**Kick-off: reception robot**

Our dealers want a humanoid reception robot: a gowned figure on wheels, with a head, two arms with hands, and a touch screen on its chest. It greets visitors in hotels, clinics and showrooms and leads them to the right door. Dealers install and service it.

**Volume and cost**
- 100 a year.
- Factory cost €9,000. At most €25,000 for all tooling.

**Body**
- At most 1.8 m tall, 700 mm wide and 650 mm deep with its arms down.
- At most 55 kg, so that two people can carry it up steps.
- The whole screen lies between 1.0 and 1.4 m above the floor.

**Work**
- Our gesture library drives eleven axes in each arm and four in the head.
- Either hand holds a 0.3 kg cup, and reaches 0.6 m from the shoulder.
- It drives at 0.6 m/s or more on hard indoor floors, and crosses 8 mm door sills.
- It runs nine hours on a charge, from a 24 V supply.

**Safety**
- It stays upright when pushed at the screen with a fifth of its weight.
- It stops for people, and before a stair edge.
- One failed contact must not defeat the emergency stop.

**Service**
- A dealer changes the battery on site with hand tools.
- One person can wheel away a robot without power.

**It must fit**
- Our touch screen: 250 × 151 × 19 mm, VESA 75 with M4 threads.
- Our charging dock: two contacts 80 mm apart, 32 mm above the floor, with an infrared beacon between them.

We have an assembly hall, a machine shop, sheet-metal work, welding, a paint booth and printers for several plastics. Suppliers nearby do casting, moulding, extrusion, thermoforming, laminating, springs, gears, rubber and circuit boards.

The designer's answer:

**What sets the sizes**

Three loads matter: a push at the screen, a cup at the end of a straight arm, and the pull needed at a sill. I plan for 45 kg, or 441 N. The push is then 88 N at 1,191 mm, the middle of the screen.

For the arm I estimate 1.3 kg for the upper arm, 0.7 kg for the forearm and 0.25 kg for the hand. With the cup, and the arm held level, the shoulder needs 1.9 + 2.7 + 1.5 + 1.8 = 7.9 N m.

**A base that is hard to tip**

Two driven wheels and one castor would always touch the floor. But a triangle 410 mm wide and 424 mm long has its slanted edges only 123 mm from its centre, and tips at 441 × 123 / 1,191 = 46 N. Four castors, 212 mm ahead of and behind the axle, do better. At worst they swivel inward by their 23 mm trail, which leaves 189 mm. The sprung wheels described below let the robot lean 2° first, and with its weight about 440 mm up that takes another 15 mm. So it tips at 441 × 174 / 1,191 = 64 N. The skid under the dock block then catches it at about 7°, but holds 82 N at most.

Reaching 88 N needs 238 mm after the lean, so the castor pivots would move out to about 272 mm and the wheels would sweep to 320 mm. With shell and bumper that exceeds the 650 mm limit. The slimmer base drawn here falls short, so the screen's middle must drop to 1,080 mm, displacing the speakers, and the castor pivots move out to 256 mm under a squarer hem: 441 × (256 − 23 − 12) / 1,080 = 90 N, in a depth of 634 mm plus clearance. The spare 2 N are gone if the weight lies 5 mm behind the axle, so the finished robot must be pushed to prove it. At the lowered screen's upper edge, 1,156 mm up, 84 N would tip it. Whether the push counts there is to be asked of the buyer; if so, the castors need about 10 mm less trail. How much wider wheels and castors must stand against a slanting push has to be worked out.

The chassis is a 10 mm steel plate, because weight near the floor resists a push. A bar of it outside each wheel serves as a handle.

**Keeping the driven wheels on the floor**

With six wheels fixed to one plate, a sill under the castors would lift the driven ones. So each motor sits on a rocker whose pivot lies 95 mm ahead of the axle. A 107 N spring, 50 mm from the pivot, presses the wheel down with 107 × 50 / 95 = 56 N. With its own weight that makes about 74 N.

Pulling forward adds to this, since the pivot is 59 mm above the floor. At a friction of 0.7 the pair pulls about 183 N, which takes 6.9 N m a wheel. The 24 V gear motors give 4.8 N m steadily and 12 N m briefly. The wheels droop 6.5 mm, and the front castors on an 8 mm sill raise the axle by about 4 mm.

**A column inside, clothes outside**

A load-bearing gown would need thick laminate and much hand work. Instead a 40 × 40 × 2 mm steel tube carries the chest frame. The push bends it at its foot by about 100 N m, and 100,000 / 3,470 mm³ is 29 MPa. The shells carry only themselves and light fittings.

**Shoulders and elbows from one gearbox**

Our larger servo gives 1.15 N m steadily, far below 7.9. A planetary stage would need a brake to hold the arm at rest. Lead screws hold by themselves, but beside an 80 mm twist drive the 286 mm upper arm leaves 103 mm at each joint. A 38 mm servo and 34 mm of stroke on a 25 mm lever take 72 of them, which leaves too little for nut, bearings and the joint itself.

A single-start worm with 20 teeth on its wheel fits. At an estimated 44 % efficiency it gives 1.15 × 20 × 0.44 = 10.1 N m. Its 4.8° lead holds the arm as long as friction exceeds about 0.08, which is to be tested with the grease in. A tolerance ring under the wheel slips at 18 N m, to spare the teeth when an arm is forced aside. Whether they bear the 1,200 N of that moment has to be worked out.

The same gearbox, with a wider bore in its shaft at the swing, serves swing, lift and elbow on both sides. At the swing, two 6805 bearings in an aluminium block, 15 mm apart, take the arm's bending. With the arm 60° out that is 7.9 × sin 60° + 25 N × 72 mm = 8.6 N m, and 8.6 N m / 15 mm is about 570 N each.

**The lighter axes**

- Upper-arm twist: the same servo through 15 and 45 teeth gives 3.1 N m. A bent forearm with a cup asks 2.5.
- Wrist roll: a mini servo through 15 and 30 teeth gives 0.85 N m.
- Wrist bend: a mini servo in the palm gives 0.47 N m directly. Hand and cup ask about 0.4.
- Fingers: a 30 × 12 × 30 mm servo does not fit a 16 mm finger. Five sit in each forearm and pull 0.6 mm steel wires with 0.47 / 0.0056 = 84 N, which, with 40 % lost to friction, gives 0.33 N m at the first knuckle. Crossed bars curl the other two.
- Neck: two servos in the chest push two rods, together for pitch and against each other for roll. This keeps their weight out of the neck. A 1 kg head leaning 20° asks about 0.45 N m, and pitch has 2.4.
- Head yaw repeats the twist drive. One mini servo turns both eyes.

That makes eleven axes an arm and four in the head.

**What a hundred a year allows**

Injection moulds for shells of this size would use up the tooling money. The large shells are 3 mm ABS, formed and routed. Chest and back come off one tool, and front and rear hip panels are identical. The widest line of these half shells lies 8 mm behind the rim, so that they release.

Gearbox housings, arm covers, hands, face and skull are PA12, printed in powder without tools. Printed seats for the 6803 bearings are 0.1 mm oversize, and the bearings are bonded in. Finger-pin holes are drilled or reamed afterwards. Chest frame, decks and brackets are laser-cut steel, bent where needed with an inside radius equal to the thickness. Worms are turned from C45, hardened, and ground at the journals. Aluminium spindles carry the spur teeth.

Motors, servos, worm wheels, bearings, castors, sensors, computer and screen are bought.

**Power, stop and cables**

A 24 V, 15 Ah pack lies on the chassis. The stop button has two contacts, and each drops one of two contactors in series. Either cuts wheels and servos, and the wheel brakes fall in. The computer stays on.

One three-core bus a limb runs from servo to servo, in the arm through the hollow swing, twist and wrist joints. Its contacts are threaded through first and clicked into their housing afterwards.

**Seeing people and edges**

A lidar looks out through a slot 78 mm above the floor, and five sonars sit in the grey band. Two sensors in the band look at the floor 440 mm ahead of the castors, or 396 mm once those move out. I estimate 290 mm to stop from full speed. Four more in the rim guard turns and slow backing, and must move out with the castors.

Lidar and sonars alone could miss a foot in front of the hem. So a switching edge runs right round it, 40 to 54 mm above the floor and below the lidar slot, and stops the wheels when it is touched.

**Building and opening it**

Chassis first, then column, skirt, side panels, band and hips. The chest frame follows with its shoulder drives, then boards, neck and head, arms, chest, screen and back.

For service the back comes off with four screws, which opens the way to the screws of chest and screen. Once lowered, the screen hangs in front of the boards, so it needs a bracket with screws outside their tray. The left side panel lifts off its pegs and magnets. Four strap screws then free the battery.

**Check against the brief**

- Size: met as drawn, 1,600 tall, 628 wide and 596 deep over the switching edge, within 1,800, 700 and 650. The larger base makes it at least 634 deep, and its width is still open.
- Mass: 45 of 55 kg by estimate, to be weighed.
- Screen height: met, 1,116 to 1,267 mm, within 1,000 to 1,400. Lowered, it starts at 1,004 mm.
- Axes: met, 11 an arm and 4 in the head.
- Cup: to be tested. By estimate the shoulder uses 7.9 of 10.1 N m, but the wrist 0.4 of 0.47, and the ten wire liners that bend with it take some of the rest. If they take over 0.07 N m, the wrist needs a gear stage.
- Reach: met, 286 + 240 + 78 + 98 = 702 mm against 600.
- Speed: met, 9.3 rad/s × 75 mm = 0.70 m/s against 0.6.
- Sill: to be tested. Driving forward, I expect 8 mm to be the limit once friction drops from 0.7 to 0.6. In reverse the pull eases the driven wheels off the floor, and the limit is lower. So dealers mark the sills on its map, and the controller turns the robot round where it must and takes every sill forward.
- Nine hours: to be tested. 360 Wh allows 40 W on average. Computer, screen, lidar, contactors and light ring take up to 27 W of it. Whether 13 W serve wheels, 26 servos and losses has to be worked out; if not, the pack must grow.
- Push: missed, 64 N against 88, or 15 % of the weight.
- People and stairs: to be tested. The switching edge acts only once it touches, and how hard the robot still hits has to be tested. A bare or slippered toe lower than 40 mm can pass under it and meet a castor, so the squarer hem must also keep toes from the castors, and how has to be worked out.
- Stop: met, as either contact alone cuts the drives. Twist, wrist and neck have no self-holding gear, so whether they sag afterwards is to be tested.
- Battery: met, with a hex key for four M5 screws.
- Moving it without power: a lever behind each side panel frees the brake, but the force to push it against both gearboxes is to be tested.
- Screen and dock: met, with 0.2 mm play round the screen, M4 screws 75 mm apart, and contacts 80 mm apart and 32 mm up.
- Cost and tooling: not costed, and to be checked against €9,000 and €25,000 before release. The shared gearbox, two servo sizes, printed parts and shared forming tool serve them.

Wire life at the servo's 161 N limit is also to be tested.

The larger base and the lower screen are not in the model that follows. The base's width, its squarer hem, the speakers' new place and the screen's bracket have to be worked out, and all of it must be in before any robot is released.

design.py (build123d, millimetres) builds the pieces and their assembly, and ends with product, the parts list, where each made piece names the folder of its shop programs. Part 1 of 5:

FILE: design.py
"""Humanoid reception robot: wheeled base under a gown, chest screen, two arms of 11 axes, a head of 4."""
import math
from collections import defaultdict
from functools import cache

from build123d import *


ADD, CUT, KEEP = Mode.ADD, Mode.SUBTRACT, Mode.INTERSECT
SIDES = (1, -1)  # the robot's left (+x) and right
CORNERS = [(u, v) for u in SIDES for v in SIDES]
CLEAR = {2.2: 2.5, 2.9: 3.3, 3: 3.4, 4: 4.5, 5: 5.5, 6: 6.6, 8: 9}  # clearance holes by screw size
WIDE_CLEAR = 3.5  # clearance holes of the 2.9 screws that lie away from a housing's dowels
PILOT = {2.2: 1.7, 2.9: 2.3, 3.9: 3.1}  # pilot holes for tapping screws
PLAY = 0.2  # printed pockets, a side
BOND = 0.2  # glue line
SEAT_GAP = 0.1  # printed bearing seats are this much wider, and bonded with a removable retaining compound
RUN, REAM_BITE = 0.1, 0.02  # printed eyes are drilled this much wider than their pin, and the seats of pressed pins are reamed this much under it

# Gown and chest. Rows are (height, half width, half depth, fullness)
SHELL_WALL = 3
HEM_Z, SKIRT_TOP, HIP_BOTTOM, WAIST_Z, CHEST_TOP = 40, 430, 515, 887, 1334
SKIRT = ((30, 307, 291, 2), (62, 304, 288, 2), (92, 297, 281, 2), (123, 281, 265, 2), (154, 252, 237, 2), (185, 218, 204, 2), (216, 189, 175, 2),
         (247, 167, 154, 2), (294, 146, 133, 2), (371, 132, 119, 2), (440, 127, 114, 2))
HIP = ((495, 128, 115, 2), (557, 132, 118, 2), (604, 139, 122, 2), (650, 151, 129, 2), (697, 163, 136, 2), (755, 170, 140, 2), (801, 164, 134, 2),
       (836, 152, 123, 2), (867, 138, 109, 2), (905, 119, 90, 2))
TORSO = ((867, 126, 97, 2), (956, 127, 97, 2), (1010, 131, 99, 2.1), (1073, 140, 103, 2.3), (1135, 153, 108, 2.4), (1189, 165, 110, 2.5), (1243, 169, 106, 2.5),
         (1285, 167, 97, 2.5), (1312, 151, 84, 2.4), (1327, 125, 70, 2.3), (1340, 78, 50, 2.2))
DRAW_SHIFT = 8  # the widest line of a half shell lies this far behind its rim, for draft
SEAM = 1.2  # gap between neighbouring panels
PANEL_SEAM = ((90, 300), (165, 125), (198, 0))  # in plan: straight from the hem, then an arc over the wheel
YOKE_SEAM = (((0, 726), (46, 736), (85, 766)), ((110, 797), (137, 817), (172, 822)))  # two arcs (x, z), joined by a line
SLOT_LENGTH, SLOT_HEIGHT, SCAN_Z = 142, 14, 78  # lidar slot
SLOT_CUTTER, SLOT_PATH = 32, ((-50.3, -285), (0, -290), (50.3, -285))  # a disc cutter runs between its drilled ends
BAND_SIZE, BAND_LAP, BAND_WALL = (124, 110.5), 10, 2.4
SONAR_D, SONAR_Z, FRONT_SONARS, REAR_SONARS = 16, 485, (-50, 0, 50), (-15, 15)
SONAR_ANGLES = (*FRONT_SONARS, *(180 + angle for angle in REAR_SONARS))
SHOULDER_HOLE = 50
WINDOW_HALF, WINDOW_Z, WINDOW_R = 55, (1010, 1126), 12  # service window in the back
PANEL_Y, PANEL_WALL = 86, 2.4  # its sunk face
STOP_AT, SWITCH_AT, SOCKET_AT = (0, 1094), (-38, 1094), (38, 1094)
VOICE_SLOT, VOICE_Z = (170, 8), 1095  # under the screen
SPEAKER_AT, SPEAKER_PITCH, SPEAKER_Y, SPEAKER_GASKET, GASKET_SEAT = [(u * 45, VOICE_Z) for u in SIDES], 32, -85, (32, 38, 1.5), 1
VENT_AT = [(u * 26, 1040) for u in SIDES]

# Screen
SCREEN_W, SCREEN_H, SCREEN_T, SCREEN_Z, SCREEN_FRONT = 250, 151, 19, 1191.5, -135
SCREEN_WALL, SCREEN_CHIN = 2.4, 15
VESA = 75  # VESA 75 pattern, M4
SCREEN_BOSS, SCREEN_CABLE_HOLE = 12, 16
CAMERA_D, CAMERA_TILT, MIC_X = 7, 45, 30

# Chassis
PLATE_T, PLATE_BREAK = 10, 0.3  # its cut edges are broken on both faces
PLATE_TOP = HEM_Z + PLATE_T
PIVOT_Y, PIVOT_Z, STOP_REACH, ROCKER_DROOP = -95, 59, 36, 3.9  # a drooping rocker's legs stop on the plate, this far behind its pivot
PLATE_QUARTER = ((70, 274), (176, 230), (232, 178), (266, 122), (282, 88))
WHEEL_WELL = ((46, -16), (46, 16), (176, 16), (176, 82), (260, 82), (260, -82), (183, -82), (183, PIVOT_Y + STOP_REACH), (171, PIVOT_Y + STOP_REACH), (171, -16), (113, -16),
              (113, PIVOT_Y + STOP_REACH), (100, PIVOT_Y + STOP_REACH), (100, -16))  # the left one; the bar outside it is a carrying handle
WHEEL_D, WHEEL_W, WHEEL_X = 150, 40, 205
AXLE_D, AXLE_KEY, AXLE_SHOULDER, AXLE_END = 12, 4, 12, 40  # DIN 6885 key 4 x 4
MOTOR_D, MOTOR_LENGTH, MOTOR_FACE_X, MOTOR_PILOT, MOTOR_PCD = 42, 130, 179, 25, 35
MOTOR_HOLES = [(u * MOTOR_PCD / 8 ** 0.5, v * MOTOR_PCD / 8 ** 0.5) for u, v in CORNERS]
ROCKER_W, ROCKER_T, ROCKER_LOW, ROCKER_Y, BRACKET_LAP = 74, 3, 52.5, (-115, -30), 40
ROCKER_X, ROCKER_MID, ROCKER_ROOM = MOTOR_FACE_X - ROCKER_W / 2, sum(ROCKER_Y) / 2, ROCKER_W - 2 * ROCKER_T
STUD_X, STUD_Y, STUD_HOLE, STUD_WASHER, BUFFER_T = 16, -45, 12.5, (6.4, 20, 1.5), 2  # a rocker's spring stands inboard of its middle, and its stop outboard
SPRING_D, SPRING_WIRE, SPRING_COILS, SPRING_FREE, SPRING_FITTED = 18, 2.5, 7, 39, 32  # 107 N, which presses a wheel down with 56 N
BUSHES = {"Rocker bush": (10, 12, 10, 18), "Neck bush": (5, 7, 5, 11)}  # bore, outside, length and flange, which is 1 thick
PIVOT_BLOCK, PIVOT_BOLTS = (ROCKER_ROOM - 2.6, 40, 2 * (PIVOT_Z - PLATE_TOP)), [(u * 22, v * 14) for u, v in CORNERS]
CASTOR_D, CASTOR_W, CASTOR_H, CASTOR_TRAIL, CASTOR_PITCH, CASTOR_WELL = 50, 20, 70, 23, 48, 96
CASTOR_AT, CASTOR_TURN, BRIDGE_LEG = (120, 212), 27, 53  # four castors, each under a bridge that lies along the rim
ROCKER_TOP = CASTOR_H + ROCKER_T
CASTOR_BOLTS = [(u * CASTOR_PITCH / 2, v * CASTOR_PITCH / 2) for u, v in CORNERS]
BATTERY, BATTERY_Y = (180, 90, 86), 124  # with its strap unscrewed, it lifts out behind the left wheel
FOAM_T, FOAM_GAP = 6, 4  # the liners round it, free and squeezed
BAY = (BATTERY[0] / 2 + FOAM_GAP, BATTERY[1] / 2 + FOAM_GAP, BATTERY[2] + 2 * FOAM_GAP)  # half length, half width and height inside tray and strap
STRAP_W, STRAP_END, TRAY_LIP, STRAP_BOLTS = 50, 72, 24, [(u * 15, v * 63) for u, v in CORNERS]
LIDAR_D, LIDAR_H, LIDAR_Y = 76, 41, -205
LIDAR_BOLTS = [(u * 20, v * 20) for u, v in CORNERS]
TRAY_Y, TRAY_TOP, TRAY_BOLTS = -105, 18, [(u * 79, v * 28) for u, v in CORNERS]
CHASSIS_BOARD, BODY_BOARD, HOST_BOARD, BOARD_T, BOARD_EDGE, STANDOFF_H = (124, 90), (120, 70), (146, 102), 1.6, 4, 8
CHASSIS_PLUGS = {"supply": (-54, 29), "switch": (-56, 17), "charge": (-45, 38), "charger": (-33, 38), "dock": (-21, 38), "stop": (-8, 37), "host": (10, 38), "link": (27, 38), "relay 1": (43, 38),
                 "relay 2": (43, 29), "load": (-45, -25), "left driver": (56, 28), "right driver": (-56, 6), "lidar": (32, -39), "bumper 4": (22, -39), "beacon 1": (56, 16), "beacon 2": (56, 4),
                 **{f"bumper {k}": (46, 5 - 10 * k) for k in range(1, 4)},
                 **{f"drop {k}": at for k, at in enumerate([(u * x, y) for u in SIDES for x, y in ((47, -39), (56, -22), (56, -8))], 1)}, **{f"sonar {k}": (12 * k - 47, -39) for k in range(1, 6)}}
LANES = {"right arm": -2, "head": 20, "left arm": 42}
BODY_PLUGS = {"link": (-44, -29), "host": (-26, -29), "light": (-42, 28), **{name + port: (x, y) for name, x in LANES.items() for port, y in ((" feed", -28), ("", 16), (" bus", 27))}}
BOARD_POSTS = {CHASSIS_BOARD: [(0, v * 28) for v in SIDES], BODY_BOARD: [(u * 31, 0) for u in SIDES]}
DRIVER, DRIVER_AT = (56, 44, 26), [(u * 134, 54) for u in SIDES]
RELAY, RELAY_AT, FUSE_BOX, FUSE_BOX_AT = (36, 32, 44), [(-184, 138), (-204, 102)], (52, 36, 30), (-136, 102)
CONVERTER, CHARGER, CHARGER_AT = (54, 38, 32), (56, 30, 20), (-130, -135)
BARREL_D, BARREL_LENGTH = 8, 14  # drop sensors and beacon receivers
DROP_Z, DROP_TILT = 46, 60  # four in the rim look at the floor 80 from their lenses, for turning and for backing at 0.1 m/s
DROP_AT = [(u * x, y, u * turn) for u in SIDES for x, y, turn in ((218.5, -172, 48), (202, 192, 180))]
LOOKOUT_ANGLE, LOOKOUT_Z, LOOKOUT_DIP, LOOKOUT_SUNK, LOOKOUT_WINDOW = 25, 497, 41, 5, 6  # two in the band look 440 ahead of the castors and wide of the wheels; the base stops in 290 from full speed
NOTCH_W, NOTCH_BACK, HOLDER_T, HOLDER_BOLTS = 16, 17, 3, [(u * 13.5, 9) for u in SIDES]
EAR = 6  # screw holes of boxed modules lie this far beyond the box
LEDGE_BOLTS, LEDGE_Y, LEDGE_H = [(u * 50, -263) for u in SIDES], -253, 16
RAIL_X, PEG_D, RAIL_PEGS, MAGNET, RAIL_MAGNETS = 236, 6, [(243, v * 106) for v in SIDES], (15, 5), [(259, v * 104) for v in SIDES]
DOCK_Y, DOCK_SIZE, DOCK_FLANGE, DOCK_BOLTS, DOCK_LEADS_Y = 250, (66, 36, 16), (110, 14), [(u * 26, 258) for u in SIDES], 230
CONTACT_X, CONTACT_SIZE, CONTACT_PITCH = 40, (26, 14, 1.5), 16
BEACON_X, BEACON_SLIT, BEACON_MOUTH = 6, 2, 20
SKID_W, SKID_Z = 36, 12  # the dock block's skid clears a sill, and catches the robot if it is pushed backward
BUMPER_H, BUMPER_T = 14, 10  # switching edges, all round the hem

# Column and chest frame
TUBE, TUBE_WALL, SLEEVE_D, SLEEVE_WALL = 40, 2, 10, 1.5
DECK_PLAY = 0.8  # a deck slides down a tube at its upper limit, and is pushed against two of its faces for welding
FLANGE, FLANGE_T, FLANGE_BOLTS = 90, 6, [(u * 34, v * 34) for u, v in CORNERS]
GUSSET = (24, 110, 4)
FRAME_T, FRAME_Z, FRAME_X, DECK_TOP = 3, 1130, 135, 1288
BAND_DECK_Z, HIP_DECK_Z, WAIST_DECK_Z = 450, 690, 858
BAND_BOLTS = [(u * 103, v * 14) for u, v in CORNERS]
HIP_BOLTS, YOKE_BOLTS, RIB_H = [(u * 42, -86) for u in SIDES], [(u * 45, -52) for u in SIDES], 15
HARNESS_HOLES, GROMMET_HOLE = [(-48, -28), (-48, 0), (-48, 28), (48, 0)], 20
CONVERTER_AT = [(0, -58, 0), (0, 58, 0), (46, 0, 90)]
WAIST_FLANGE_Y, WAIST_RIB_Z, CHEST_FLANGE_Y, CHEST_RIB_Z = 66, 910, 80, 1262
FRONT_SCREW_X, BACK_SCREW_X = 55, 28
TORSO_TRAY_T, TORSO_TRAY_Z, TORSO_TRAY_BOLTS, HOST_Z, BODY_BOARD_Z = 2, (928, 1115), (950, 1090), 986, 1078  # the host's plugs hang free below the tray
CHEST_GROMMET_X, RIB_SEAT = 75, 12
BLOCK_D, BLOCK_T, BLOCK_PILOT, BLOCK_BOLTS, SINK_D = 68, 8, 43, [(u * 20.5, v * 20.5) for u, v in CORNERS], 9.4
FRAME_W, WEB_BEAM, WEB_HUMP, WEB_LEG = 88, 22, 36, 25  # the swing gearboxes go in over a web's beam, beside its hump

# Bent sheet: the plane of the profile, its middle line, thickness and width
FOLDS = {
    "Rocker": (Plane.XZ, [(u * (ROCKER_W - ROCKER_T) / 2, z) for u, z in ((-1, ROCKER_LOW), (-1, CASTOR_H + 1.5), (1, CASTOR_H + 1.5), (1, ROCKER_LOW))], ROCKER_T, ROCKER_Y[1] - ROCKER_Y[0]),
    "Castor bridge": (Plane.XZ, [(u * BRIDGE_LEG, z) for u, z in ((-1, PLATE_TOP), (-1, CASTOR_H + 1.5), (1, CASTOR_H + 1.5), (1, PLATE_TOP))], 3, 66),
    "Battery tray": (Plane.XZ, [(u * (BAY[0] + 0.75), z) for u, z in ((-1, TRAY_LIP), (-1, 0.75), (1, 0.75), (1, TRAY_LIP))], 1.5, 2 * STRAP_END),
    "Battery strap": (Plane.YZ, [(-STRAP_END, 0.75), *[(u * (BAY[1] + 0.75), z + 0.75) for u, z in ((-1, 0), (-1, BAY[2]), (1, BAY[2]), (1, 0))], (STRAP_END, 0.75)], 1.5, STRAP_W),
    "Board tray": (Plane.XZ, [(-86, 0.75), (-67, 0.75), (-67, TRAY_TOP - 0.75), (67, TRAY_TOP - 0.75), (67, 0.75), (86, 0.75)], 1.5, 98),
    "Waist deck": (Plane.YZ, [(1.5 - WAIST_FLANGE_Y, 64), (1.5 - WAIST_FLANGE_Y, 1.5), (WAIST_FLANGE_Y - 1.5, 1.5), (WAIST_FLANGE_Y - 1.5, 64)], FRAME_T, 136),
    "Chest frame": (Plane.XZ, [(-FRAME_X - 1.5, DECK_TOP - FRAME_T), (-FRAME_X - 1.5, FRAME_Z + 1.5), (FRAME_X + 1.5, FRAME_Z + 1.5), (FRAME_X + 1.5, DECK_TOP - FRAME_T)], FRAME_T, FRAME_W),
    "Neck deck": (Plane.YZ, [(1.5 - CHEST_FLANGE_Y, 1142), (1.5 - CHEST_FLANGE_Y, DECK_TOP - 1.5), (CHEST_FLANGE_Y - 1.5, DECK_TOP - 1.5), (CHEST_FLANGE_Y - 1.5, 1250)], FRAME_T, 284),
}

# Servos and bearings
SPLINE_D, SPLINE_ROOT, SPLINE_TEETH, SPLINE_Z = 5.9, 5.3, 25, (1.5, 5.5)  # 25T servo spline
SERVO = ((-10, 30), (-10, 10), (-38, 0))  # case about its output, which points to +z
BUS_SOCKET, SENSOR_SOCKET = (4, 20), (22, 27)  # along the case's foot
MINI = ((-6, 24), (-6, 6), (-30, 0))
MINI_EAR_Z, MINI_HOLES = (-8, -6), (-9, 27)
HORN_LONG, HORN_SHORT, HORN_ARM_Z, HORN_HUB, HORN_W = 24, 12, (4, 6.5), 9, 7
BEARINGS = {"6803": (17, 26, 5), "6900": (10, 22, 6), "6805": (25, 37, 7)}
TIGHT = 0.01  # m5 bearing journals
SIZING = 0.01  # such holes are drawn just under their drill or reamer, and print smaller still
SPIGOT_D, SPIGOT_H, SPIGOT_SLOT = 5.6, 1.5, 0.8  # hollow dowels round two screws of a split housing; the second one's socket is a slot, this much longer than wide

# Worm gearbox: wheel about y, worm along z on the -x side, servo and tail below.
WORM_MODULE, WHEEL_TEETH, WORM_PITCH_D, WORM_HELIX, WORM_LENGTH, WHEEL_FACE = 1.5, 20, 18, 4.8, 20, 11
WORM_LEAD = math.pi * WORM_MODULE / math.cos(math.radians(WORM_HELIX))
WORM_X = -(WORM_PITCH_D + WHEEL_TEETH * WORM_LEAD / math.pi) / 2
WORM_BACKLASH, SPUR_BACKLASH = 0.22, 0.16  # for the scatter of centres in printed housings
WORM_SEAT_Z, WORM_SHOULDER, WORM_SERVO_Z = 13, 13.5, -23
WORM_SHIM, SEAT_RELIEF = (16, 22, 0.3), 0.4  # a DIN 988 shim takes up the worm's end play; the seats' inner shoulders stand clear of its bearings
WHEEL_SEAT_Y, HUB_SHOULDER, HUB_END = 8.5, 19.5, 15.3
WHEEL_RIM, WHEEL_BORE, SLIP_RING, RING_MAGNET = 34.6, 19, (17, 9), (21, 25, 2.5)  # the tolerance ring's groove; the magnet's bore, outside and height
GEARBOX_HALF, GEARBOX_BACK, GEARBOX_TAIL, TAIL_HALF = 15, -37.5, 100, 17
GEARBOX_SCREWS = [(-7.5, 20.5), (11, -19.5), (11, -57), (-29, -70)]
GEARBOX_HEAD_Y, TAIL_BOLTS, FORK_HALF = 7, [(u * 12, -91) for u in SIDES], 20
SENSOR, SENSOR_WINDOW = ((-5, 5), (6.3, 8.3), (-19.5, -13.5)), 7.6
TAIL_ROOM = 0.25  # the tail grips the spindle's hexagon in two vees; its other two flats and its groove have this much room, a side
GEARBOX_CLIP, YOKE_CLIP, CLIP_T, CLIP_W, CLIP_REACH = (10.5, -45), (-28, 6.5), 0.8, 6, 4.75  # a P-clip's screw lies this far from what it holds
LINE_FUSE, LINE_FUSE_Z = (7, 24), -64
CHEEK_Y, CAP_D, CAP_T, CAP_HEX = (15.5, 24.5), 32, 3.5, 24
DOG_D, DOG_FLOOR, DOG_DEPTH, DOG_GAP, DOG_ANGLE = 16.6, 6, 3.4, 0.4, 60  # a screw draws a wedge into a V-slot in the shaft's end, which leaves no play
SWING_X, SWING_BEARING_X, SWING_BORE = FRAME_X - GEARBOX_HALF, (136, 151), 10.1
HUB_FLANGE_D, HUB_FLANGE_X, HUB_PILOT, HUB_BOLTS, HUB_HEAD_X = 44, (159.5, 163.5), (20, 2), [(u * 11, v * 11) for u, v in CORNERS], 171.5
DRAW_D, DRAW_PITCH, DRAW_LENGTH, DRAW_THREAD, DRAW_BORE, DRAW_HEAD = 10, 1, 42, 17, 6, (14, 4)

# Spur stage of twist, head yaw and wrist roll: the spindle's hexagon points to +z.
SPUR_MODULE, PINION_TEETH, SPINDLE_TEETH, WRIST_TEETH = 0.8, 15, 45, 30
SPINDLE_HEX, SPINDLE_BORE, SPINDLE_GROOVE, GROOVE_W = 14, 9, 12, 3.2
SPINDLE, MAGNET_SEAT = (18, 29, 6), 1.5  # lengths of hexagon, journal and teeth, which run 1 above the servo's collar
WRIST_SPINDLE = (13, 18, 6)
TURN_SERVO_AT, TURN_FLOOR, TURN_ROOF, TURN_TUBE = (16, 18), -38.5, -25.5, 32
SPINDLE_PIN_X = SPINDLE_GROOVE / 2 + 1.55
TURN_SCREWS = [(-21, 14), (-14, -21), (16, -19), (-11, 24)]
CRADLE_H = 41.5
TURN_RANGE, TURN_STOP, STOP_PEG = 60, 65, (27.2, 24, 4)  # inner diameter, angle and height of the head's stop pegs
HEEL_RING, HEEL_ANGLE, HEEL_H = (38, 64), 28, 5.5  # the twist's stop, which bears 60 N m
ROLL_RANGE, ROLL_STOP, ROLL_PEG = 80, 85, (46, 40, 4.5)  # outer diameter, angle and height of the wrist's stop peg

# Arm
SHOULDER_X, SHOULDER_Z, UPPER_ARM, FOREARM = 219, 1248, 286, 240
TWIST_POSE, ELBOW_POSE, FINGER_POSE = 23, 20, 15
COVER_WALL, COVER_GAP, COVER_SEAT, LUG_T = 2.4, 0.3, 3, 8
UPPER_ROWS = ((4, 33, 33, 2), (-10, 39.5, 39.5, 2), (-22, 42.5, 43, 2), (-42, 44.5, 45, 2), (-75, 45, 46, 2), (-130, 42.5, 46.5, 2.2), (-180, 39.5, 46, 2.3), (-230, 37.5, 44, 2.3), (-290, 37, 42.5, 2.3))
UPPER_TOP, UPPER_BOTTOM = ((-50, -33), (50, -1)), ((-50, -280), (-22, -264), (10, -254), (50, -260))  # rims as (x, z), outer side +x
ELBOW_BOSS = (39, -243, 12, 21)  # blister on the outer side: x, z, half height across, half length
UPPER_SCREWS = [(u * x, z) for u in SIDES for x, z in ((25, -112), (27, -185))]
FOREARM_ROWS = ((6, 39, 37, 2.2, 9), (-40, 40, 40, 2.2, 4), (-80, 39, 41, 2.2, 1), (-140, 34, 38, 2.2, 0), (-176, 30.5, 35.5, 2.2, 0), (-214, 26.5, 31, 2.1, 0))
FOREARM_TOP, FOREARM_END = ((-50, -70), (0, -46), (18, -31), (50, 4)), -208
LIP_R, LIP_T, LIP_AT, LIP_TILT, LIP_LAP, LIP_ARC = 40, 2, (2, -74), 5, 10, 178  # the front rim is soft, and leaves a finger 25 between the hard covers at full bend
LIP_HEIGHTS = (LIP_LAP, 32, 78)  # at its inner end, its middle and its outer end
FOREARM_SCREWS = [(u * x, z) for u in SIDES for x, z in ((29.5, -88), (16, -141))]
CAP_TILT, CAP_PROFILE, CAP_SKIRT = 35, ((-20, 26), (0, 33), (30, 32.4), (58, 27)), 11  # shoulder cap: (along, radius)
CAP_SCREWS, CAP_HEAD_Z, YOKE_TOP, YOKE_SLOT_X = [(-28, v * 7) for v in SIDES], 29.5, 32, -43
BALL_R = 30
FINGER_SERVOS = [(-14, -14, -56), (-7, -3, -100), (0, -14, -56), (7, -3, -100), (14, -14, -56)]
RAIL_SPAN, LINER_X, LINER_Y, LINER_Z = (21, 24.5), (-9, -5.8, -2.6, 0.6, 3.8), (-15.5, -12), -141
RAIL_Y, LINER_STOP_Y, LINER_STOP_Z, LINER_GUSSET, BOSS_NOTCH_R = (-10, 13), (LINER_Y[0] - 3, LUG_T / 2), (LINER_Z - 4.5, LINER_Z + 9), 24, 4.3
ROLL_SERVO_AT, WRIST_Z, CUFF_SCREW_X, CUFF_SCREW_Z, TONGUE_Y = (12, 13.5, -182.5), -209, -2, -200, (21, 24.5)
TONGUE_X = (CUFF_SCREW_X - 7, CUFF_SCREW_X + 7)
CUFF_RING, CUFF_END = (26.5, 30.5), -216.5
PULLEY_D, PULLEY_GROOVE, PULLEY_TOP, WIRE_D = 13, 10.6, 7.8, 0.6  # stainless wire rope 7 x 19
PULLEY_R, PULLEY_HOLES = (PULLEY_GROOVE + WIRE_D) / 2, [(-4.9, v * 1.8) for v in SIDES]

# Hand: the bend axis is y, the fingers point to -z, the left hand's back is +x
LUG_Y, LUG_R, BEND_SERVO_Y, BEND_HEAD_Y = (21, 28), 9, -17, -26.7
HEEL_Y, WRIST_PIVOT, INSERT = LUG_Y[0] - 0.4, 4, (4, 6)  # hole and length of an M3 heat-set insert
HAND_ROWS = ((13, 16, 24, 2.6, 3), (0, 20, 28, 2.8, 3), (-20, 21, 33, 3, 3), (-45, 19, 39, 3.2, 4), (-70, 16, 40, 3.4, 5.5), (-88, 13.5, 39, 3.4, 7.5))
KNUCKLE_Z, FINGER_PITCH, FINGER_W, FINGER_T, FINGER_TONGUE, FINGER_PIN, FINGER_CURL = -78, 19, 16, 15, 7, 3, 80
LINKS = {"Long finger link": 46, "Finger link": 40, "Short finger link": 28}
SECOND_LINK, TIP_LENGTH = 28, 24
DRUM_R, DRUM_Y, TENDON_LEAN, TENDON_HOLE = 6.5, 5.6, 12, 2  # the wires end on a drum in each cheek of a first link
BARS = {"Long finger link": "Long finger bar", "Finger link": "Finger bar", "Short finger link": "Short finger bar"}  # a crossed bar in each link curls the next one
BAR_T, BAR_W, BAR_EYE, BAR_PIN, BAR_SLIT, BAR_BRIDGE = 1, 2.5, 4.5, 2, 1.5, (6.2, 3)
CRANK_R, ANCHOR_ANGLE, CRANK_ANGLE = 5, 58, 158  # a bar's pins about their knuckles, from the finger's back toward its tip
FINGERS = {"thumb": "Short finger link", "index": "Finger link", "middle": "Long finger link", "ring": "Finger link", "little": "Short finger link"}
PALM_HOLLOW = ((-10, 14), (-10, -14), (-7, -34), (10, -34), (10, 34), (-7, 34))  # (x, y)
KNUCKLE_LAND = 4.2  # beside each tongue of the palm, the hollow for the finger ends in a blunt edge this far from the pin
THUMB_AT, THUMB_SPREAD = (-4, -48, -34), 78
HAND_SCREWS, HAND_HEAD_X = [(-22, -19), (22, -19), (0, -57)], 11.5  # (y, z)

# Neck and head. Head rows are (height, half width, half depth, fullness, centre x, centre y)
NECK_Z, PLATFORM_TOP, CROSS, CROSS_T, CROSS_BORE, NECK_LUG_R, NECK_FOOT = 1358, 1400, 22, 10, 10, 7, 7
SHOULDER_SCREWS = {"Shoulder screw": (4, 4, 3, 4), "Neck screw": (5, 8, 4, 5)}  # diameter and length of shoulder and of thread
NECK_SERVO_AT, NECK_BASE_BOLTS = (42, 14, DECK_TOP + 10), [(u * 60, -16) for u in SIDES] + [(0, 32)]
NECK_PILOT, NECK_GROMMETS = 15, [(u * 32, -42) for u in SIDES]
ROD_TOP, ROD_D, BALL_D, BALL_REACH, LINK_REACH = (32, 28, 1390), 14, 8, 7.5, 14
HORN_RISE = 22  # with the head upright each horn stands square to its rod
ROD_FOOT = (NECK_SERVO_AT[0] + HORN_LONG * math.cos(math.radians(HORN_RISE)), ROD_TOP[1], NECK_SERVO_AT[2] + HORN_LONG * math.sin(math.radians(HORN_RISE)))
ROD_LENGTH = math.dist(ROD_TOP, ROD_FOOT) - 2 * LINK_REACH
ROD_NOTCH_D, ROD_NOTCHES = 22, [(u * 52, -31) for u in SIDES]  # in the rim of the back shell
COLLAR_SIZE, COLLAR_T, COLLAR_SCREWS, POST_D, RING_SIZE = (88, 58), 3, [(0, v * 21) for v in SIDES], 26, (80, 8)
NAPE_ROWS, NAPE_Y = ((1336, 52, 24, 4, 0, 31), (1358, 46, 24, 4, 0, 35), (1381, 39, 24, 4, 0, 40)), ((40, 1330), (51, 1381))
HEAD_ROWS = ((1384, 18, 32, 2.2, 0, -33), (1395, 33, 50, 2.2, 0, -30), (1410, 46, 64, 2.2, 0, -22), (1430, 55, 72, 2.2, 0, -15), (1460, 62, 82, 2.3, 0, -6), (1490, 69, 89, 2.3, 0, 1),
             (1525, 73, 94, 2.3, 0, 4), (1555, 69, 88, 2.2, 0, 5), (1578, 56, 71, 2.1, 0, 5), (1593, 36, 45, 2, 0, 5), (1600, 7, 9, 2, 0, 5))
JAW_LINE, HEAD_SPLIT_Y = ((-90, 1384), (-5, 1431), (110, 1440)), -12  # (y, z)
FACE_MASSES = [(30, 1505, 17, 10, 10, -7), (27, 1521, 24, 9, 6, 3), (42, 1478, 16, 14, 18, 4), (40, 1442, 13, 16, 16, -2), (0, 1403, 19, 10, 9, 4)]  # sockets, brows, cheekbones, hollows, chin
FACE_DETAILS = [(0, 1475, 9, 24, 6, 19), (0, 1500, 7, 14, 14, 4), (12, 1471, 6, 7, 4, 7), (0, 1443, 18, 7, 3.5, 6), (0, 1431, 16, 3.5, 5, 6), (0, 1437, 27, 2.6, 2.6, -3.5), (0, 1420, 17, 4, 4, -2)]  # nose, bridge, wings, lips, mouth, crease
MOUTH_BACKING = (0, 1435, 34, 10, 14, -2.5)  # the wall thickens inward behind the lips
EYE_X, EYE_Y, EYE_Z, EYE_D, EYE_OPENING = 30, -67, 1504, 25, (14, 6)
EYE_SHELF_Z, EYE_BROW_Z, TIE_Z, TIE_T, TIE_PIVOT = 1480, 1519, 1494.8, 3, 4
EAR_AT, EAR_D = (72, 12, 1500), 34
HEAD_SCREWS = [(u * x, z) for u in SIDES for x, z in ((52, 1486), (44, 1548))]
BOWL_ROWS = ((1401.5, 41, 38, 2, 0, 5), (1408, 49, 45, 2, 0, 5), (1417, 52, 48, 2, 0, 5), (1426, 52, 48, 2, 0, 5))


# ---------------------------------------------------------------- features that many pieces share

def box(x, y, z, r=0, about=Axis.Z):
    (x0, x1), (y0, y1), (z0, z1) = sorted(x), sorted(y), sorted(z)
    solid = Solid.make_box(x1 - x0, y1 - y0, z1 - z0, Plane((x0, y0, z0)))
    return solid.fillet(r, solid.edges().filter_by(about)) if r else solid


def block(x, y, z, mode=ADD, r=0, about=Axis.Z):
    """A block between the given limits, its edges along one axis rounded by r."""
    add(box(x, y, z, r, about), mode=mode)


def cylinder(d, a, b):
    a, b = Vector(a), Vector(b)
    return Solid.make_cylinder(d / 2, (b - a).length, Plane(a, z_dir=b - a))


def boss(d, a, b):
    add(cylinder(d, a, b))


def bore(d, a, b):
    add(cylinder(d, a, b), mode=CUT)


def holes(d, spots, z):
    """Upright holes at (x, y) between two heights."""
    add([cylinder(d, (x, y, z[0]), (x, y, z[1])) for x, y in spots], mode=CUT)


def cross_holes(d, spots, y):
    """Fore-and-aft holes at (x, z) between two depths."""
    add([cylinder(d, (x, y[0], z), (x, y[1], z)) for x, z in spots], mode=CUT)


def polygon(points):
    return Face(Wire.make_polygon(points))


def prism(outline, span, plane=Plane.XY, mode=ADD):
    """Extrudes a face, or a polygon of points, between two distances from a plane."""
    face = outline if isinstance(outline, Face) else polygon(outline)
    add(Solid.extrude(plane.offset(span[0]) * face, plane.z_dir * (span[1] - span[0])), mode=mode)


def turned(profile, mode=ADD, at=Location()):
    """Revolves a profile of (diameter, z) about z."""
    add(at * Solid.revolve(polygon([(d / 2, 0, z) for d, z in profile]), 360, Axis.Z), mode=mode)


def sectors(inside, outside, z, angle, mode=ADD, at=Location(), turns=(0, 180)):
    """Pieces of a ring, about the given turns from +x."""
    section = polygon([(inside / 2, 0, z[0]), (outside / 2, 0, z[0]), (outside / 2, 0, z[1]), (inside / 2, 0, z[1])])
    add([at * Rot(0, 0, turn - angle / 2) * Solid.revolve(section, angle, Axis.Z) for turn in turns], mode=mode)


def both(half):
    return (-half, half)


def grown(limits, by):
    return [(lo - by, hi + by) for lo, hi in limits]


def ellipse(a, b):
    return Face(Wire([Edge.make_ellipse(a, b)]))


def hexagon(flats, turn=0):
    """Corners on the x axis unless turned."""
    return [(flats / 3 ** 0.5 * math.cos(t), flats / 3 ** 0.5 * math.sin(t)) for t in (math.radians(turn + 60 * k) for k in range(6))]


def servo_spline(play=0):
    return [((d + play) / 2 * math.cos(t), (d + play) / 2 * math.sin(t)) for k, d in enumerate((SPLINE_D, SPLINE_ROOT) * SPLINE_TEETH) for t in [math.pi * k / SPLINE_TEETH]]


def gear_face(module, teeth, backlash, helix=0):
    """Involute teeth of 20 degrees, one of them on +x."""
    slant = math.cos(math.radians(helix))
    pitch, pressure = module * teeth / 2 / slant, math.atan(math.tan(math.radians(20)) / slant)
    base, root, tip = pitch * math.cos(pressure), pitch - 1.25 * module, pitch + module
    involute = lambda r: math.tan(a := math.acos(min(base / r, 1))) - a
    half = lambda r: math.pi / 2 / teeth - backlash / 2 / pitch + involute(pitch) - involute(r)
    spot = lambda k, way, r: (r * math.cos(t := 2 * math.pi * k / teeth + way * half(r)), r * math.sin(t))
    foot, edges = max(base, root), []
    for k in range(teeth):
        edges += [Edge.make_three_point_arc(*(spot(k, way, r) for r in (foot, pitch, tip))) for way in SIDES]
        edges += [Edge.make_line(spot(k, way, root), spot(k, way, foot)) for way in SIDES if foot > root]
        edges += [Edge.make_line(spot(k, -1, tip), spot(k, 1, tip)), Edge.make_line(spot(k, 1, root), spot(k + 1, -1, root))]
    return Face(Wire.combine(edges)[0])


def folded(name):
    """A strip bent to its profile in FOLDS."""
    plane, line, thickness, width = FOLDS[name]
    line = [Vector(p) for p in line]
    ways = [(b - a).normalized() for a, b in zip(line, line[1:])]
    lefts = [Vector(-w.Y, w.X) * thickness / 2 for w in ways]
    shifts = [lefts[0], *(a + b for a, b in zip(lefts, lefts[1:])), lefts[-1]]
    face = polygon([p + s for p, s in zip(line, shifts)] + [p - s for p, s in zip(line, shifts)][::-1])
    for corner, shift, before, after in zip(line[1:], shifts[1:], ways, ways[1:]):
        inward = 1 if before.cross(after).Z > 0 else -1
        for way, radius in ((inward, thickness), (-inward, 2 * thickness)):
            face = face.fillet_2d(radius, [face.vertices().sort_by_distance(corner + shift * way)[0]])
    prism(face, both(width / 2), plane)


def stations(rows, count):
    """Rows at even steps on a smooth curve through the given ones."""
    rows = [(*r, 0, 0)[:6] for r in rows]
    steps = [max(abs(v - u) for u, v in zip(a, b)) for a, b in zip(rows, rows[1:])]
    rates = [[(v - u) / h for u, v in zip(a, b)] for a, b, h in zip(rows, rows[1:], steps)]
    slopes = [rates[0], *([(p + q) / 2 for p, q in zip(a, b)] for a, b in zip(rates, rates[1:])), rates[-1]]
    out = []
    for i in range(count):
        s, k = i * sum(steps) / (count - 1), 0
        while k < len(steps) - 1 and s > steps[k]:
            s, k = s - steps[k], k + 1
        t, h = s / steps[k], steps[k]
        out.append([(1 + 2 * t) * (1 - t) ** 2 * a + t * (1 - t) ** 2 * h * p + t * t * (3 - 2 * t) * b + t * t * (t - 1) * h * q
                    for a, b, p, q in zip(rows[k], rows[k + 1], slopes[k], slopes[k + 1])])
    return out


def relief(features, x, z):
    """How far the face stands forward. A feature is (x, z, reach across, upward, downward, height), mirrored if off centre."""
    return sum(height * math.exp(-((x - u * cx) / across) ** 2 - ((z - cz) / (up if z > cz else down)) ** 2)
               for cx, cz, across, up, down, height in features for u in (SIDES if cx else (1,)))


@cache
def hull(rows, wall=0, count=14, around=20, shift=0, features=(), crown=False):
    """A smooth body lofted through rows; with wall, the room inside it. shift moves its widest line back, crown closes the room under the top."""
    grid = []
    for z, a, b, full, cx, cy in stations(rows, count):
        ring = []
        for j in range(around):
            t = 2 * math.pi * j / around
            t -= 0.55 * math.cos(t) * bool(features)
            reach = (abs(math.cos(t)) ** full + abs(math.sin(t)) ** full) ** (-1 / full)
            x, y = a * math.cos(t) * reach, (b + shift) * math.sin(t) * reach
            ring.append(Vector(cx + x, cy + shift + y - (relief(features, x, z) * min(-2 * y / b, 1) if y < 0 else 0), z))
        grid.append(ring)
    wires, upward = [], math.copysign(1, rows[-1][0] - rows[0][0])
    for i, ring in enumerate(grid):
        points = []
        for j, point in enumerate(ring):
            out = (ring[(j + 1) % around] - ring[j - 1]).cross(grid[min(i + 1, count - 1)][j] - grid[max(i - 1, 0)][j]).normalized() * upward
            if i in (0, count - 1):
                out = Vector(0, 0, 1) if crown and i else Vector(out.X, out.Y) / (1 - out.Z ** 2)
            points.append(point - out * wall)
        wires.append(Wire([Edge.make_spline(points, periodic=True, parameters=list(range(around + 1)))]))
    return Solid.make_loft(wires)


def stretched(rows, by=1):
    """The same rows, running a little past both ends."""
    way = math.copysign(by, rows[-1][0] - rows[0][0])
    return ((rows[0][0] - way, *rows[0][1:]), *rows[1:-1], (rows[-1][0] + way, *rows[-1][1:]))


def facing(at, way, x=None):
    """A place whose z axis points the given way."""
    return Location(Plane(at, x_dir=x, z_dir=way))


def board_holes(size):
    return [(u * (size[0] / 2 - BOARD_EDGE), v * (size[1] / 2 - BOARD_EDGE)) for u, v in CORNERS] + BOARD_POSTS.get(size, [])


def ear_holes(size, x=0, y=0, turn=0):
    reach = size[0] / 2 + EAR
    return [(x, y + u * reach) if turn else (x + u * reach, y) for u in SIDES]


def moved(spots, x, y):
    return [(x + u, y + v) for u, v in spots]


def opposed(spots):
    """The spots, and the same turned half round."""
    return spots + [(-x, -y) for x, y in spots]


# ---------------------------------------------------------------- chassis and frame

DROP_PLACES = [Pos(x, y) * Rot(0, 0, turn) for x, y, turn in DROP_AT]
DROP_LENS = Pos(0, 0, DROP_Z) * Rot(180 - DROP_TILT, 0, 0)
MODULES = [*(("Wheel driver", DRIVER, at) for at in DRIVER_AT), *(("Relay", RELAY, at) for at in RELAY_AT), ("Fuse box", FUSE_BOX, FUSE_BOX_AT), ("Charger", CHARGER, CHARGER_AT)]
CASTOR_PLACES = {(u, v): Pos(u * CASTOR_AT[0], v * CASTOR_AT[1]) * Rot(0, 0, 90 * (1 - v) - u * v * CASTOR_TURN) for u, v in CORNERS}  # +y points out
POST_LENGTH = ROCKER_TOP + SPRING_FITTED - PLATE_TOP


def make_chassis_plate():
    through = (HEM_Z, PLATE_TOP)
    with BuildPart() as plate:
        with BuildSketch(Plane.XY.offset(HEM_Z)) as outline:
            half = [*((x, -y) for x, y in PLATE_QUARTER), *PLATE_QUARTER[::-1]]
            Polygon(*opposed(half), align=None)
            fillet(outline.vertices(), 6)
        extrude(amount=PLATE_T)
        for u in SIDES:
            well = polygon([(u * x, y) for x, y in WHEEL_WELL])
            prism(well.fillet_2d(4, well.vertices()), through, mode=CUT)
            holes(6, [(u * ROCKER_X + v * STUD_X, STUD_Y) for v in SIDES], through)
        with BuildSketch(Plane.XY.offset(HEM_Z)):
            with Locations(*CASTOR_PLACES.values()):
                SlotCenterPoint((0, CASTOR_WELL / 2), (0, 0), CASTOR_WELL)
        extrude(amount=PLATE_T, mode=CUT)
        for at in DROP_PLACES:
            add(at * box(both(NOTCH_W / 2), (-30, NOTCH_BACK), through, r=2), mode=CUT)
            holes(4, [tuple((at * Pos(spot)).position)[:2] for spot in HOLDER_BOLTS], through)
        holes(8, FLANGE_BOLTS, through)
        holes(5, moved(STRAP_BOLTS, 0, BATTERY_Y), through)
        holes(4, moved(TRAY_BOLTS, 0, TRAY_Y) + DOCK_BOLTS + [spot for _, size, at in MODULES for spot in ear_holes(size, *at)], through)
        holes(CLEAR[5], [spot for u in SIDES for spot in moved(PIVOT_BOLTS, u * ROCKER_X, PIVOT_Y)], through)
        holes(CLEAR[4], opposed(LEDGE_BOLTS), through)
        holes(PEG_D + 0.5, opposed(RAIL_PEGS), through)
        holes(CLEAR[3], moved(LIDAR_BOLTS, 0, LIDAR_Y), through)
        holes(16, [(0, DOCK_LEADS_Y)], through)
    return plate.part


def make_rocker():
    """Its wheel trails the pivot, so the harder it pulls the harder it is pressed down. It stands at its upper stop on a level floor, and droops when the castors are on a sill."""
    with BuildPart() as rocker:
        folded("Rocker")
        holes(STUD_HOLE, [(u * STUD_X, STUD_Y - ROCKER_MID) for u in SIDES], (CASTOR_H, ROCKER_TOP))
        bore(6.2, (-ROCKER_W, PIVOT_Y - ROCKER_MID, PIVOT_Z), (ROCKER_W, PIVOT_Y - ROCKER_MID, PIVOT_Z))
    return rocker.part


def make_rocker_spring():
    with BuildPart() as spring:
        boss(SPRING_D, (0, 0, 0), (0, 0, SPRING_FITTED))
        bore(SPRING_D - 2 * SPRING_WIRE, (0, 0, 0), (0, 0, SPRING_FITTED))
    return spring.part


def make_spring_post():
    """Guides a rocker's spring, and sets its length."""
    return sleeve(POST_LENGTH)


def make_motor_bracket():
    """About the motor's axis; its tail is welded to the rocker's outer leg."""
    low, tail = ROCKER_LOW - WHEEL_D / 2, ROCKER_Y[1] - BRACKET_LAP
    with BuildPart() as bracket:
        with BuildSketch() as outline:
            Polygon((tail, low), (-low, low), (-low, -low), (low, -low), (tail, -2), align=None)
            fillet(outline.vertices(), 4)
            Circle((MOTOR_PILOT + 0.3) / 2, mode=CUT)
        extrude(amount=ROCKER_T)
        holes(CLEAR[4], MOTOR_HOLES, (0, ROCKER_T))
    return bracket.part


def make_pivot_block():
    """About the pivot, which lies along z; y is up."""
    length, width, height = PIVOT_BLOCK
    seat, end = BUSHES["Rocker bush"][1], length / 2
    with BuildPart() as part:
        Box(width, height, length)
        turned([(0, -end), (seat + 1, -end), (seat, 0.5 - end), (seat, end - 0.5), (seat + 1, end), (0, end)], CUT)
        cross_holes(5, [(across, along) for along, across in PIVOT_BOLTS], both(height / 2))
    return part.part


def make_pivot_sleeve():
    """Clamped between a rocker's legs, it turns in the block's bushes."""
    return sleeve(ROCKER_ROOM)


def make_castor_bridge():
    with BuildPart() as bridge:
        folded("Castor bridge")
        holes(CLEAR[6], CASTOR_BOLTS, (CASTOR_H, CASTOR_H + 3))
    return bridge.part


def make_battery_tray():
    with BuildPart() as tray:
        folded("Battery tray")
        for u, v in CORNERS:  # leaves a tab under each foot of the strap
            block((u * STRAP_W / 2, u * 120), (v * BATTERY[1] / 2, v * 100), (-1, TRAY_LIP + 1), CUT, r=4)
        holes(CLEAR[5], STRAP_BOLTS, (0, 2))
    return tray.part


def make_battery_strap():
    with BuildPart() as strap:
        folded("Battery strap")
        holes(CLEAR[5], STRAP_BOLTS, (0, 2))
    return strap.part


def make_board_tray():
    with BuildPart() as tray:
        folded("Board tray")
        holes(CLEAR[4], TRAY_BOLTS, (0, 2))
        holes(CLEAR[3], board_holes(CHASSIS_BOARD), (TRAY_TOP - 2, TRAY_TOP))
    return tray.part


def make_sensor_holder():
    """Lies in a notch of the plate's rim, and aims a drop sensor under the hem."""
    lean, back = (DROP_Z - HEM_Z) / math.tan(math.radians(DROP_TILT)), NOTCH_BACK - PLAY
    with BuildPart() as holder:
        prism([(lean, HEM_Z), (back - 2, HEM_Z), (back, HEM_Z + 2), (back, 60), (10, 60), (-lean, 2 * DROP_Z - HEM_Z)], both(NOTCH_W / 2), Plane.YZ)
        block(both(NOTCH_W / 2 - PLAY), (-10, back), (HEM_Z, 60), KEEP, r=2)
        block(both(19), (2, back), (PLATE_TOP, PLATE_TOP + HOLDER_T), r=3)
        barrel_seat(DROP_LENS)
        holes(CLEAR[4], HOLDER_BOLTS, (PLATE_TOP, PLATE_TOP + HOLDER_T))
    return holder.part


def barrel_seat(lens):
    """The seat of a barrel sensor, and the hole for its lead."""
    seat = BARREL_D + BOND
    turned([(0, 10), (seat, 10), (seat, -BARREL_LENGTH), (4, -BARREL_LENGTH), (4, -30), (0, -30)], CUT, lens)


DOCK_FACE, DOCK_Z = DOCK_Y + DOCK_SIZE[1], HEM_Z - DOCK_SIZE[2] / 2
BEACON_PLACES = [facing((u * BEACON_X, DOCK_Y + BARREL_LENGTH, DOCK_Z), (0, 1, 0)) for u in SIDES]


def make_dock_block():
    """Each receiver looks through a slit beside the middle fin. It sees the dock's beacon to 40 degrees on its own side, and loses it within 5 on the other."""
    (width, _, height), lens, fin = DOCK_SIZE, DOCK_Y + BARREL_LENGTH, BEACON_X - BEACON_SLIT / 2
    with BuildPart() as dock:
        block(both(width / 2), (DOCK_Y, DOCK_FACE), (HEM_Z - height, HEM_Z), r=2)
        block(both(DOCK_FLANGE[0] / 2), (DOCK_FACE - DOCK_FLANGE[1], DOCK_FACE), (HEM_Z - height, HEM_Z), r=2)
        prism([(DOCK_Y + 2, HEM_Z - height), (DOCK_FACE - 10, SKID_Z), (DOCK_FACE - 2, SKID_Z), (DOCK_FACE, SKID_Z + 2), (DOCK_FACE, HEM_Z - height)], both(SKID_W / 2), Plane.YZ)
        block(both(width), (PLATE_QUARTER[0][1], DOCK_FACE), (HEM_Z - 1, HEM_Z), CUT)  # clears the hem
        holes(CLEAR[4], DOCK_BOLTS, (HEM_Z - height, HEM_Z))
        cross_holes(PILOT[2.9], [(u * CONTACT_X + v * CONTACT_PITCH / 2, DOCK_Z) for u, v in CORNERS], (DOCK_FACE - 10, DOCK_FACE))
        cross_holes(3, [(u * CONTACT_X, DOCK_Z) for u in SIDES], (DOCK_Y, DOCK_FACE))  # the contacts' leads
        cross_holes(BARREL_D + BOND, [(u * BEACON_X, DOCK_Z) for u in SIDES], (DOCK_Y, lens))
        for u in SIDES:
            prism([(u * fin, lens), (u * (fin + BEACON_SLIT), lens), (u * (fin + BEACON_MOUTH), DOCK_FACE), (u * fin, DOCK_FACE)], (DOCK_Z - 3.5, DOCK_Z + 3.5), mode=CUT)
    return dock.part


def make_dock_contact():
    with BuildPart() as contact:
        with BuildSketch():
            RectangleRounded(*CONTACT_SIZE[:2], 2)
            with GridLocations(CONTACT_PITCH, 0, 2, 1):
                Circle(CLEAR[2.9] / 2, mode=CUT)
        extrude(amount=CONTACT_SIZE[2])
    return contact.part


def make_column():
    with BuildPart() as column:
        with BuildSketch(Plane.XY.offset(PLATE_TOP + FLANGE_T)):
            RectangleRounded(TUBE, TUBE, 2 * TUBE_WALL)
            RectangleRounded(TUBE - 2 * TUBE_WALL, TUBE - 2 * TUBE_WALL, TUBE_WALL, mode=CUT)
        extrude(amount=FRAME_Z - PLATE_TOP - 2 * FLANGE_T)
        cross_holes(SLEEVE_D + 0.1, [(0, z) for z in TORSO_TRAY_BOLTS], both(TUBE))
    return column.part


def sleeve(length):
    with BuildPart() as tube:
        Cylinder(SLEEVE_D / 2, length)
        Cylinder(SLEEVE_D / 2 - SLEEVE_WALL, length, mode=CUT)
    return tube.part


def make_column_sleeve():
    """Keeps a bolt from crushing the column."""
    return sleeve(TUBE)

def make_column_flange():
    with BuildPart() as flange:
        with BuildSketch():
            RectangleRounded(FLANGE, FLANGE, 8)
            Circle(10, mode=CUT)  # vents the tube
        extrude(amount=FLANGE_T)
        holes(CLEAR[8], FLANGE_BOLTS, (0, FLANGE_T))
    return flange.part


def make_gusset():
    foot, height, thickness = GUSSET
    with BuildPart() as gusset:
        prism([(6, 0), (foot, 0), (foot, 8), (6, height), (0, height), (0, 6)], (0, thickness))
    return gusset.part


def deck_openings(count):
    """The column passes through a deck, and the harness beside it."""
    window = (-TUBE / 2, TUBE / 2 + DECK_PLAY)
    block(window, window, (-1, FRAME_T + 1), CUT, r=TUBE_WALL)
    holes(GROMMET_HOLE, HARNESS_HOLES[:count], (0, FRAME_T))


def make_band_deck():
    with BuildPart() as deck:
        block(both(112), both(48), (0, FRAME_T), r=24)
        deck_openings(3)
        holes(3, BAND_BOLTS, (0, FRAME_T))
    return deck.part


def make_hip_deck():
    with BuildPart() as deck:
        block(both(68), both(95), (0, FRAME_T), r=24)
        deck_openings(3)
        holes(CLEAR[4], opposed(HIP_BOLTS), (0, FRAME_T))
        holes(CLEAR[4], [spot for at in CONVERTER_AT for spot in ear_holes(CONVERTER, *at)], (0, FRAME_T))
    return deck.part


def make_waist_deck():
    screw_z = WAIST_RIB_Z - WAIST_DECK_Z
    with BuildPart() as deck:
        folded("Waist deck")
        for u in SIDES:  # the rear flange is narrow, so that a driver passes it
            block((u * 38, u * 70), (WAIST_FLANGE_Y - 8, 70), (-1, 70), CUT)
        deck_openings(4)
        holes(CLEAR[4], opposed(YOKE_BOLTS), (0, FRAME_T))
        cross_holes(CLEAR[4], [(u * FRONT_SCREW_X, screw_z) for u in SIDES], (-WAIST_FLANGE_Y, 0))
        cross_holes(3, [(u * BACK_SCREW_X, screw_z) for u in SIDES], (0, WAIST_FLANGE_Y))
    return deck.part


def make_torso_tray():
    with BuildPart() as tray:
        with BuildSketch():
            with Locations((0, sum(TORSO_TRAY_Z) / 2)):
                RectangleRounded(160, TORSO_TRAY_Z[1] - TORSO_TRAY_Z[0], 6)
        extrude(amount=TORSO_TRAY_T)
        holes(CLEAR[6], [(0, z) for z in TORSO_TRAY_BOLTS], (0, TORSO_TRAY_T))
        holes(CLEAR[3], moved(board_holes(HOST_BOARD), 0, HOST_Z) + moved(board_holes(BODY_BOARD), 0, BODY_BOARD_Z), (0, TORSO_TRAY_T))
    return tray.part


def make_chest_frame():
    with BuildPart() as frame:
        folded("Chest frame")
        holes(CLEAR[8], FLANGE_BOLTS, (FRAME_Z, FRAME_Z + FRAME_T))
        holes(GROMMET_HOLE, [(u * CHEST_GROMMET_X, 0) for u in SIDES], (FRAME_Z, FRAME_Z + FRAME_T))
        for d, (y, z) in [(BLOCK_PILOT, (0, 0))] + [(CLEAR[4], spot) for spot in BLOCK_BOLTS + TAIL_BOLTS]:
            bore(d, (-150, y, SHOULDER_Z + z), (150, y, SHOULDER_Z + z))
        for u in SIDES:  # the bearing block's screws lie flush under the swing gearbox
            for y, z in BLOCK_BOLTS:
                turned([(0, 0), (SINK_D, 0), (0, SINK_D / 2)], CUT, facing((u * FRAME_X, y, SHOULDER_Z + z), (u, 0, 0)))
    return frame.part


def make_chest_web():
    """Welded to an edge of the chest frame, it makes a channel of the strip; y counts from the frame's underside."""
    half, top = FRAME_X + FRAME_T / 2, DECK_TOP - FRAME_T - FRAME_Z
    with BuildPart() as web:
        block(both(half), (FRAME_T / 2, top), (0, FRAME_T), r=1.5 * FRAME_T)
        block(both(half - WEB_LEG), (WEB_BEAM, 2 * top), (0, FRAME_T), CUT, r=20)
        prism([(u * x, y) for u, x, y in ((-1, 58, WEB_BEAM), (1, 58, WEB_BEAM), (1, FLANGE / 2, WEB_HUMP), (-1, FLANGE / 2, WEB_HUMP))], (0, FRAME_T))
        holes(12, [(u * VESA / 2, SCREEN_Z - VESA / 2 - FRAME_Z) for u in SIDES], (0, FRAME_T))  # a driver reaches the screen's lower screws
    return web.part


def make_neck_deck():
    through = (DECK_TOP - FRAME_T, DECK_TOP)
    with BuildPart() as deck:
        folded("Neck deck")
        for u in SIDES:  # the front flange carries the screen, the narrow rear one the back shell
            block((u * 66, u * 150), (-90, -46), (1100, 1300), CUT)
            block((u * 38, u * 150), (46, 90), (1100, 1300), CUT)
            block((u * 48, u * 76), (13, 37), (through[0] - 1, DECK_TOP + 1), CUT, r=4)  # the neck horns dip through
        holes(NECK_PILOT, [(0, 0)], through)
        holes(GROMMET_HOLE, NECK_GROMMETS, through)
        holes(CLEAR[4], NECK_BASE_BOLTS, through)
        front = (-CHEST_FLANGE_Y, -70)
        cross_holes(CLEAR[4], [(u * FRONT_SCREW_X, CHEST_RIB_Z) for u in SIDES] + [(u * VESA / 2, SCREEN_Z + v * VESA / 2) for u, v in CORNERS], front)
        cross_holes(30, [(0, SCREEN_Z)], front)
        cross_holes(3, [(u * BACK_SCREW_X, CHEST_RIB_Z) for u in SIDES], (70, CHEST_FLANGE_Y))
    return deck.part


BLOCK_SHOULDER = (SWING_BEARING_X[0] + BEARINGS["6805"][2] - FRAME_X - FRAME_T, SWING_BEARING_X[1] - FRAME_X - FRAME_T)
BLOCK_END, BLOCK_TOP, BLOCK_SEAT = 0.3 - FRAME_T, BLOCK_SHOULDER[1] + BEARINGS["6805"][2], BEARINGS["6805"][1] - 2 * TIGHT  # 6805 seats, N7
BLOCK_FRONT = [(45, BLOCK_TOP), (46, BLOCK_TOP - 0.5), (46, BLOCK_T), (BLOCK_D, BLOCK_T)]  # each runs from an end face inward, as (diameter, z)
BLOCK_BACK = [(BLOCK_PILOT - 1, BLOCK_END), (BLOCK_PILOT - 0.4, BLOCK_END + 0.3), (BLOCK_PILOT - 0.4, 0), (BLOCK_D, 0)]
BLOCK_FRONT_BORE = [(38, BLOCK_TOP), (BLOCK_SEAT, BLOCK_TOP - 0.5), (BLOCK_SEAT, BLOCK_SHOULDER[1]), (34, BLOCK_SHOULDER[1])]
BLOCK_BACK_BORE = [(38, BLOCK_END), (BLOCK_SEAT, BLOCK_END + 0.5), (BLOCK_SEAT, BLOCK_SHOULDER[0]), (34, BLOCK_SHOULDER[0])]


def make_bearing_block():
    """Its spigot lies in the chest frame. Its two bearings carry the arm, so the swing gearbox takes torque alone."""
    with BuildPart() as part:
        turned(BLOCK_BACK + BLOCK_FRONT[::-1] + BLOCK_FRONT_BORE + BLOCK_BACK_BORE[::-1])
        holes(4, BLOCK_BOLTS, (0, BLOCK_T))
    return part.part


def circuit_board(size):
    with BuildPart() as board:
        with BuildSketch():
            Rectangle(*size)
            with Locations(*board_holes(size)):
                Circle(1.6, mode=CUT)
        extrude(amount=BOARD_T)
    return board.part


def make_chassis_board():
    return circuit_board(CHASSIS_BOARD)


def make_body_board():
    return circuit_board(BODY_BOARD)


# ---------------------------------------------------------------- gown, chest and screen

def skirt_hull(wall=0):
    return hull(SKIRT, wall, 22, 24)


def hip_hull(wall=0):
    return hull(HIP, wall, 16, 24, DRAW_SHIFT)


def torso_hull(wall=0):
    return hull(TORSO, wall, 30, 28, DRAW_SHIFT)


def panel_seam(shift=0):
    """The seam round a side panel, in plan, from front to rear."""
    (x0, y0), (x1, y1), (x2, _) = [(x + shift, y) for x, y in PANEL_SEAM]
    return [Edge.make_line((x0, -y0), (x1, -y1)), Edge.make_three_point_arc((x1, -y1), (x2, 0), (x1, y1)), Edge.make_line((x1, y1), (x0, y0))]


def yoke_seam(shift=0):
    """The seam under the hip yoke, as (x, z), from right to left."""
    (low, _, start), (end, mid, rim) = [[(x, z + shift) for x, z in arc] for arc in YOKE_SEAM]
    flip = lambda p: (-p[0], p[1])
    return [Edge.make_three_point_arc(flip(rim), flip(mid), flip(end)), Edge.make_line(flip(end), flip(start)), Edge.make_three_point_arc(flip(start), low, start),
            Edge.make_line(start, end), Edge.make_three_point_arc(end, mid, rim)]


def beyond(seam, way):
    """The face that lies on one side of a seam."""
    a, b = seam[0] @ 0, seam[-1] @ 1
    return Face(Wire([*seam, *Wire.make_polygon([b, b + Vector(way), a + Vector(way), a], close=False).edges()]))


def make_skirt():
    with BuildPart() as skirt:
        add(skirt_hull())
        block(both(400), both(400), (HEM_Z, SKIRT_TOP), KEEP)
        add(skirt_hull(SHELL_WALL), mode=CUT)
        for turn in (0, 180):
            prism(beyond(panel_seam(), (300, 0)), (0, SKIRT_TOP), Plane.XY.rotated((0, 0, turn)), CUT)
        with BuildSketch(Plane.XZ):
            with Locations((0, SCAN_Z)):
                SlotOverall(SLOT_LENGTH, SLOT_HEIGHT)
        extrude(amount=400, mode=CUT)
    return skirt.part


def make_side_panel():
    with BuildPart() as panel:
        add(skirt_hull().rotate(Axis.Z, 180))
        prism(beyond(panel_seam(SEAM), (300, 0)), (HEM_Z, SKIRT_TOP), mode=KEEP)
        add(skirt_hull(SHELL_WALL).rotate(Axis.Z, 180), mode=CUT)
    return panel.part


def make_skirt_ledge():
    with BuildPart() as ledge:
        block(both(58), (-300, LEDGE_Y), (PLATE_TOP, PLATE_TOP + LEDGE_H))
        add(skirt_hull(SHELL_WALL + BOND), mode=KEEP)
        holes(PILOT[3.9], LEDGE_BOLTS, (PLATE_TOP, PLATE_TOP + LEDGE_H))
    return ledge.part
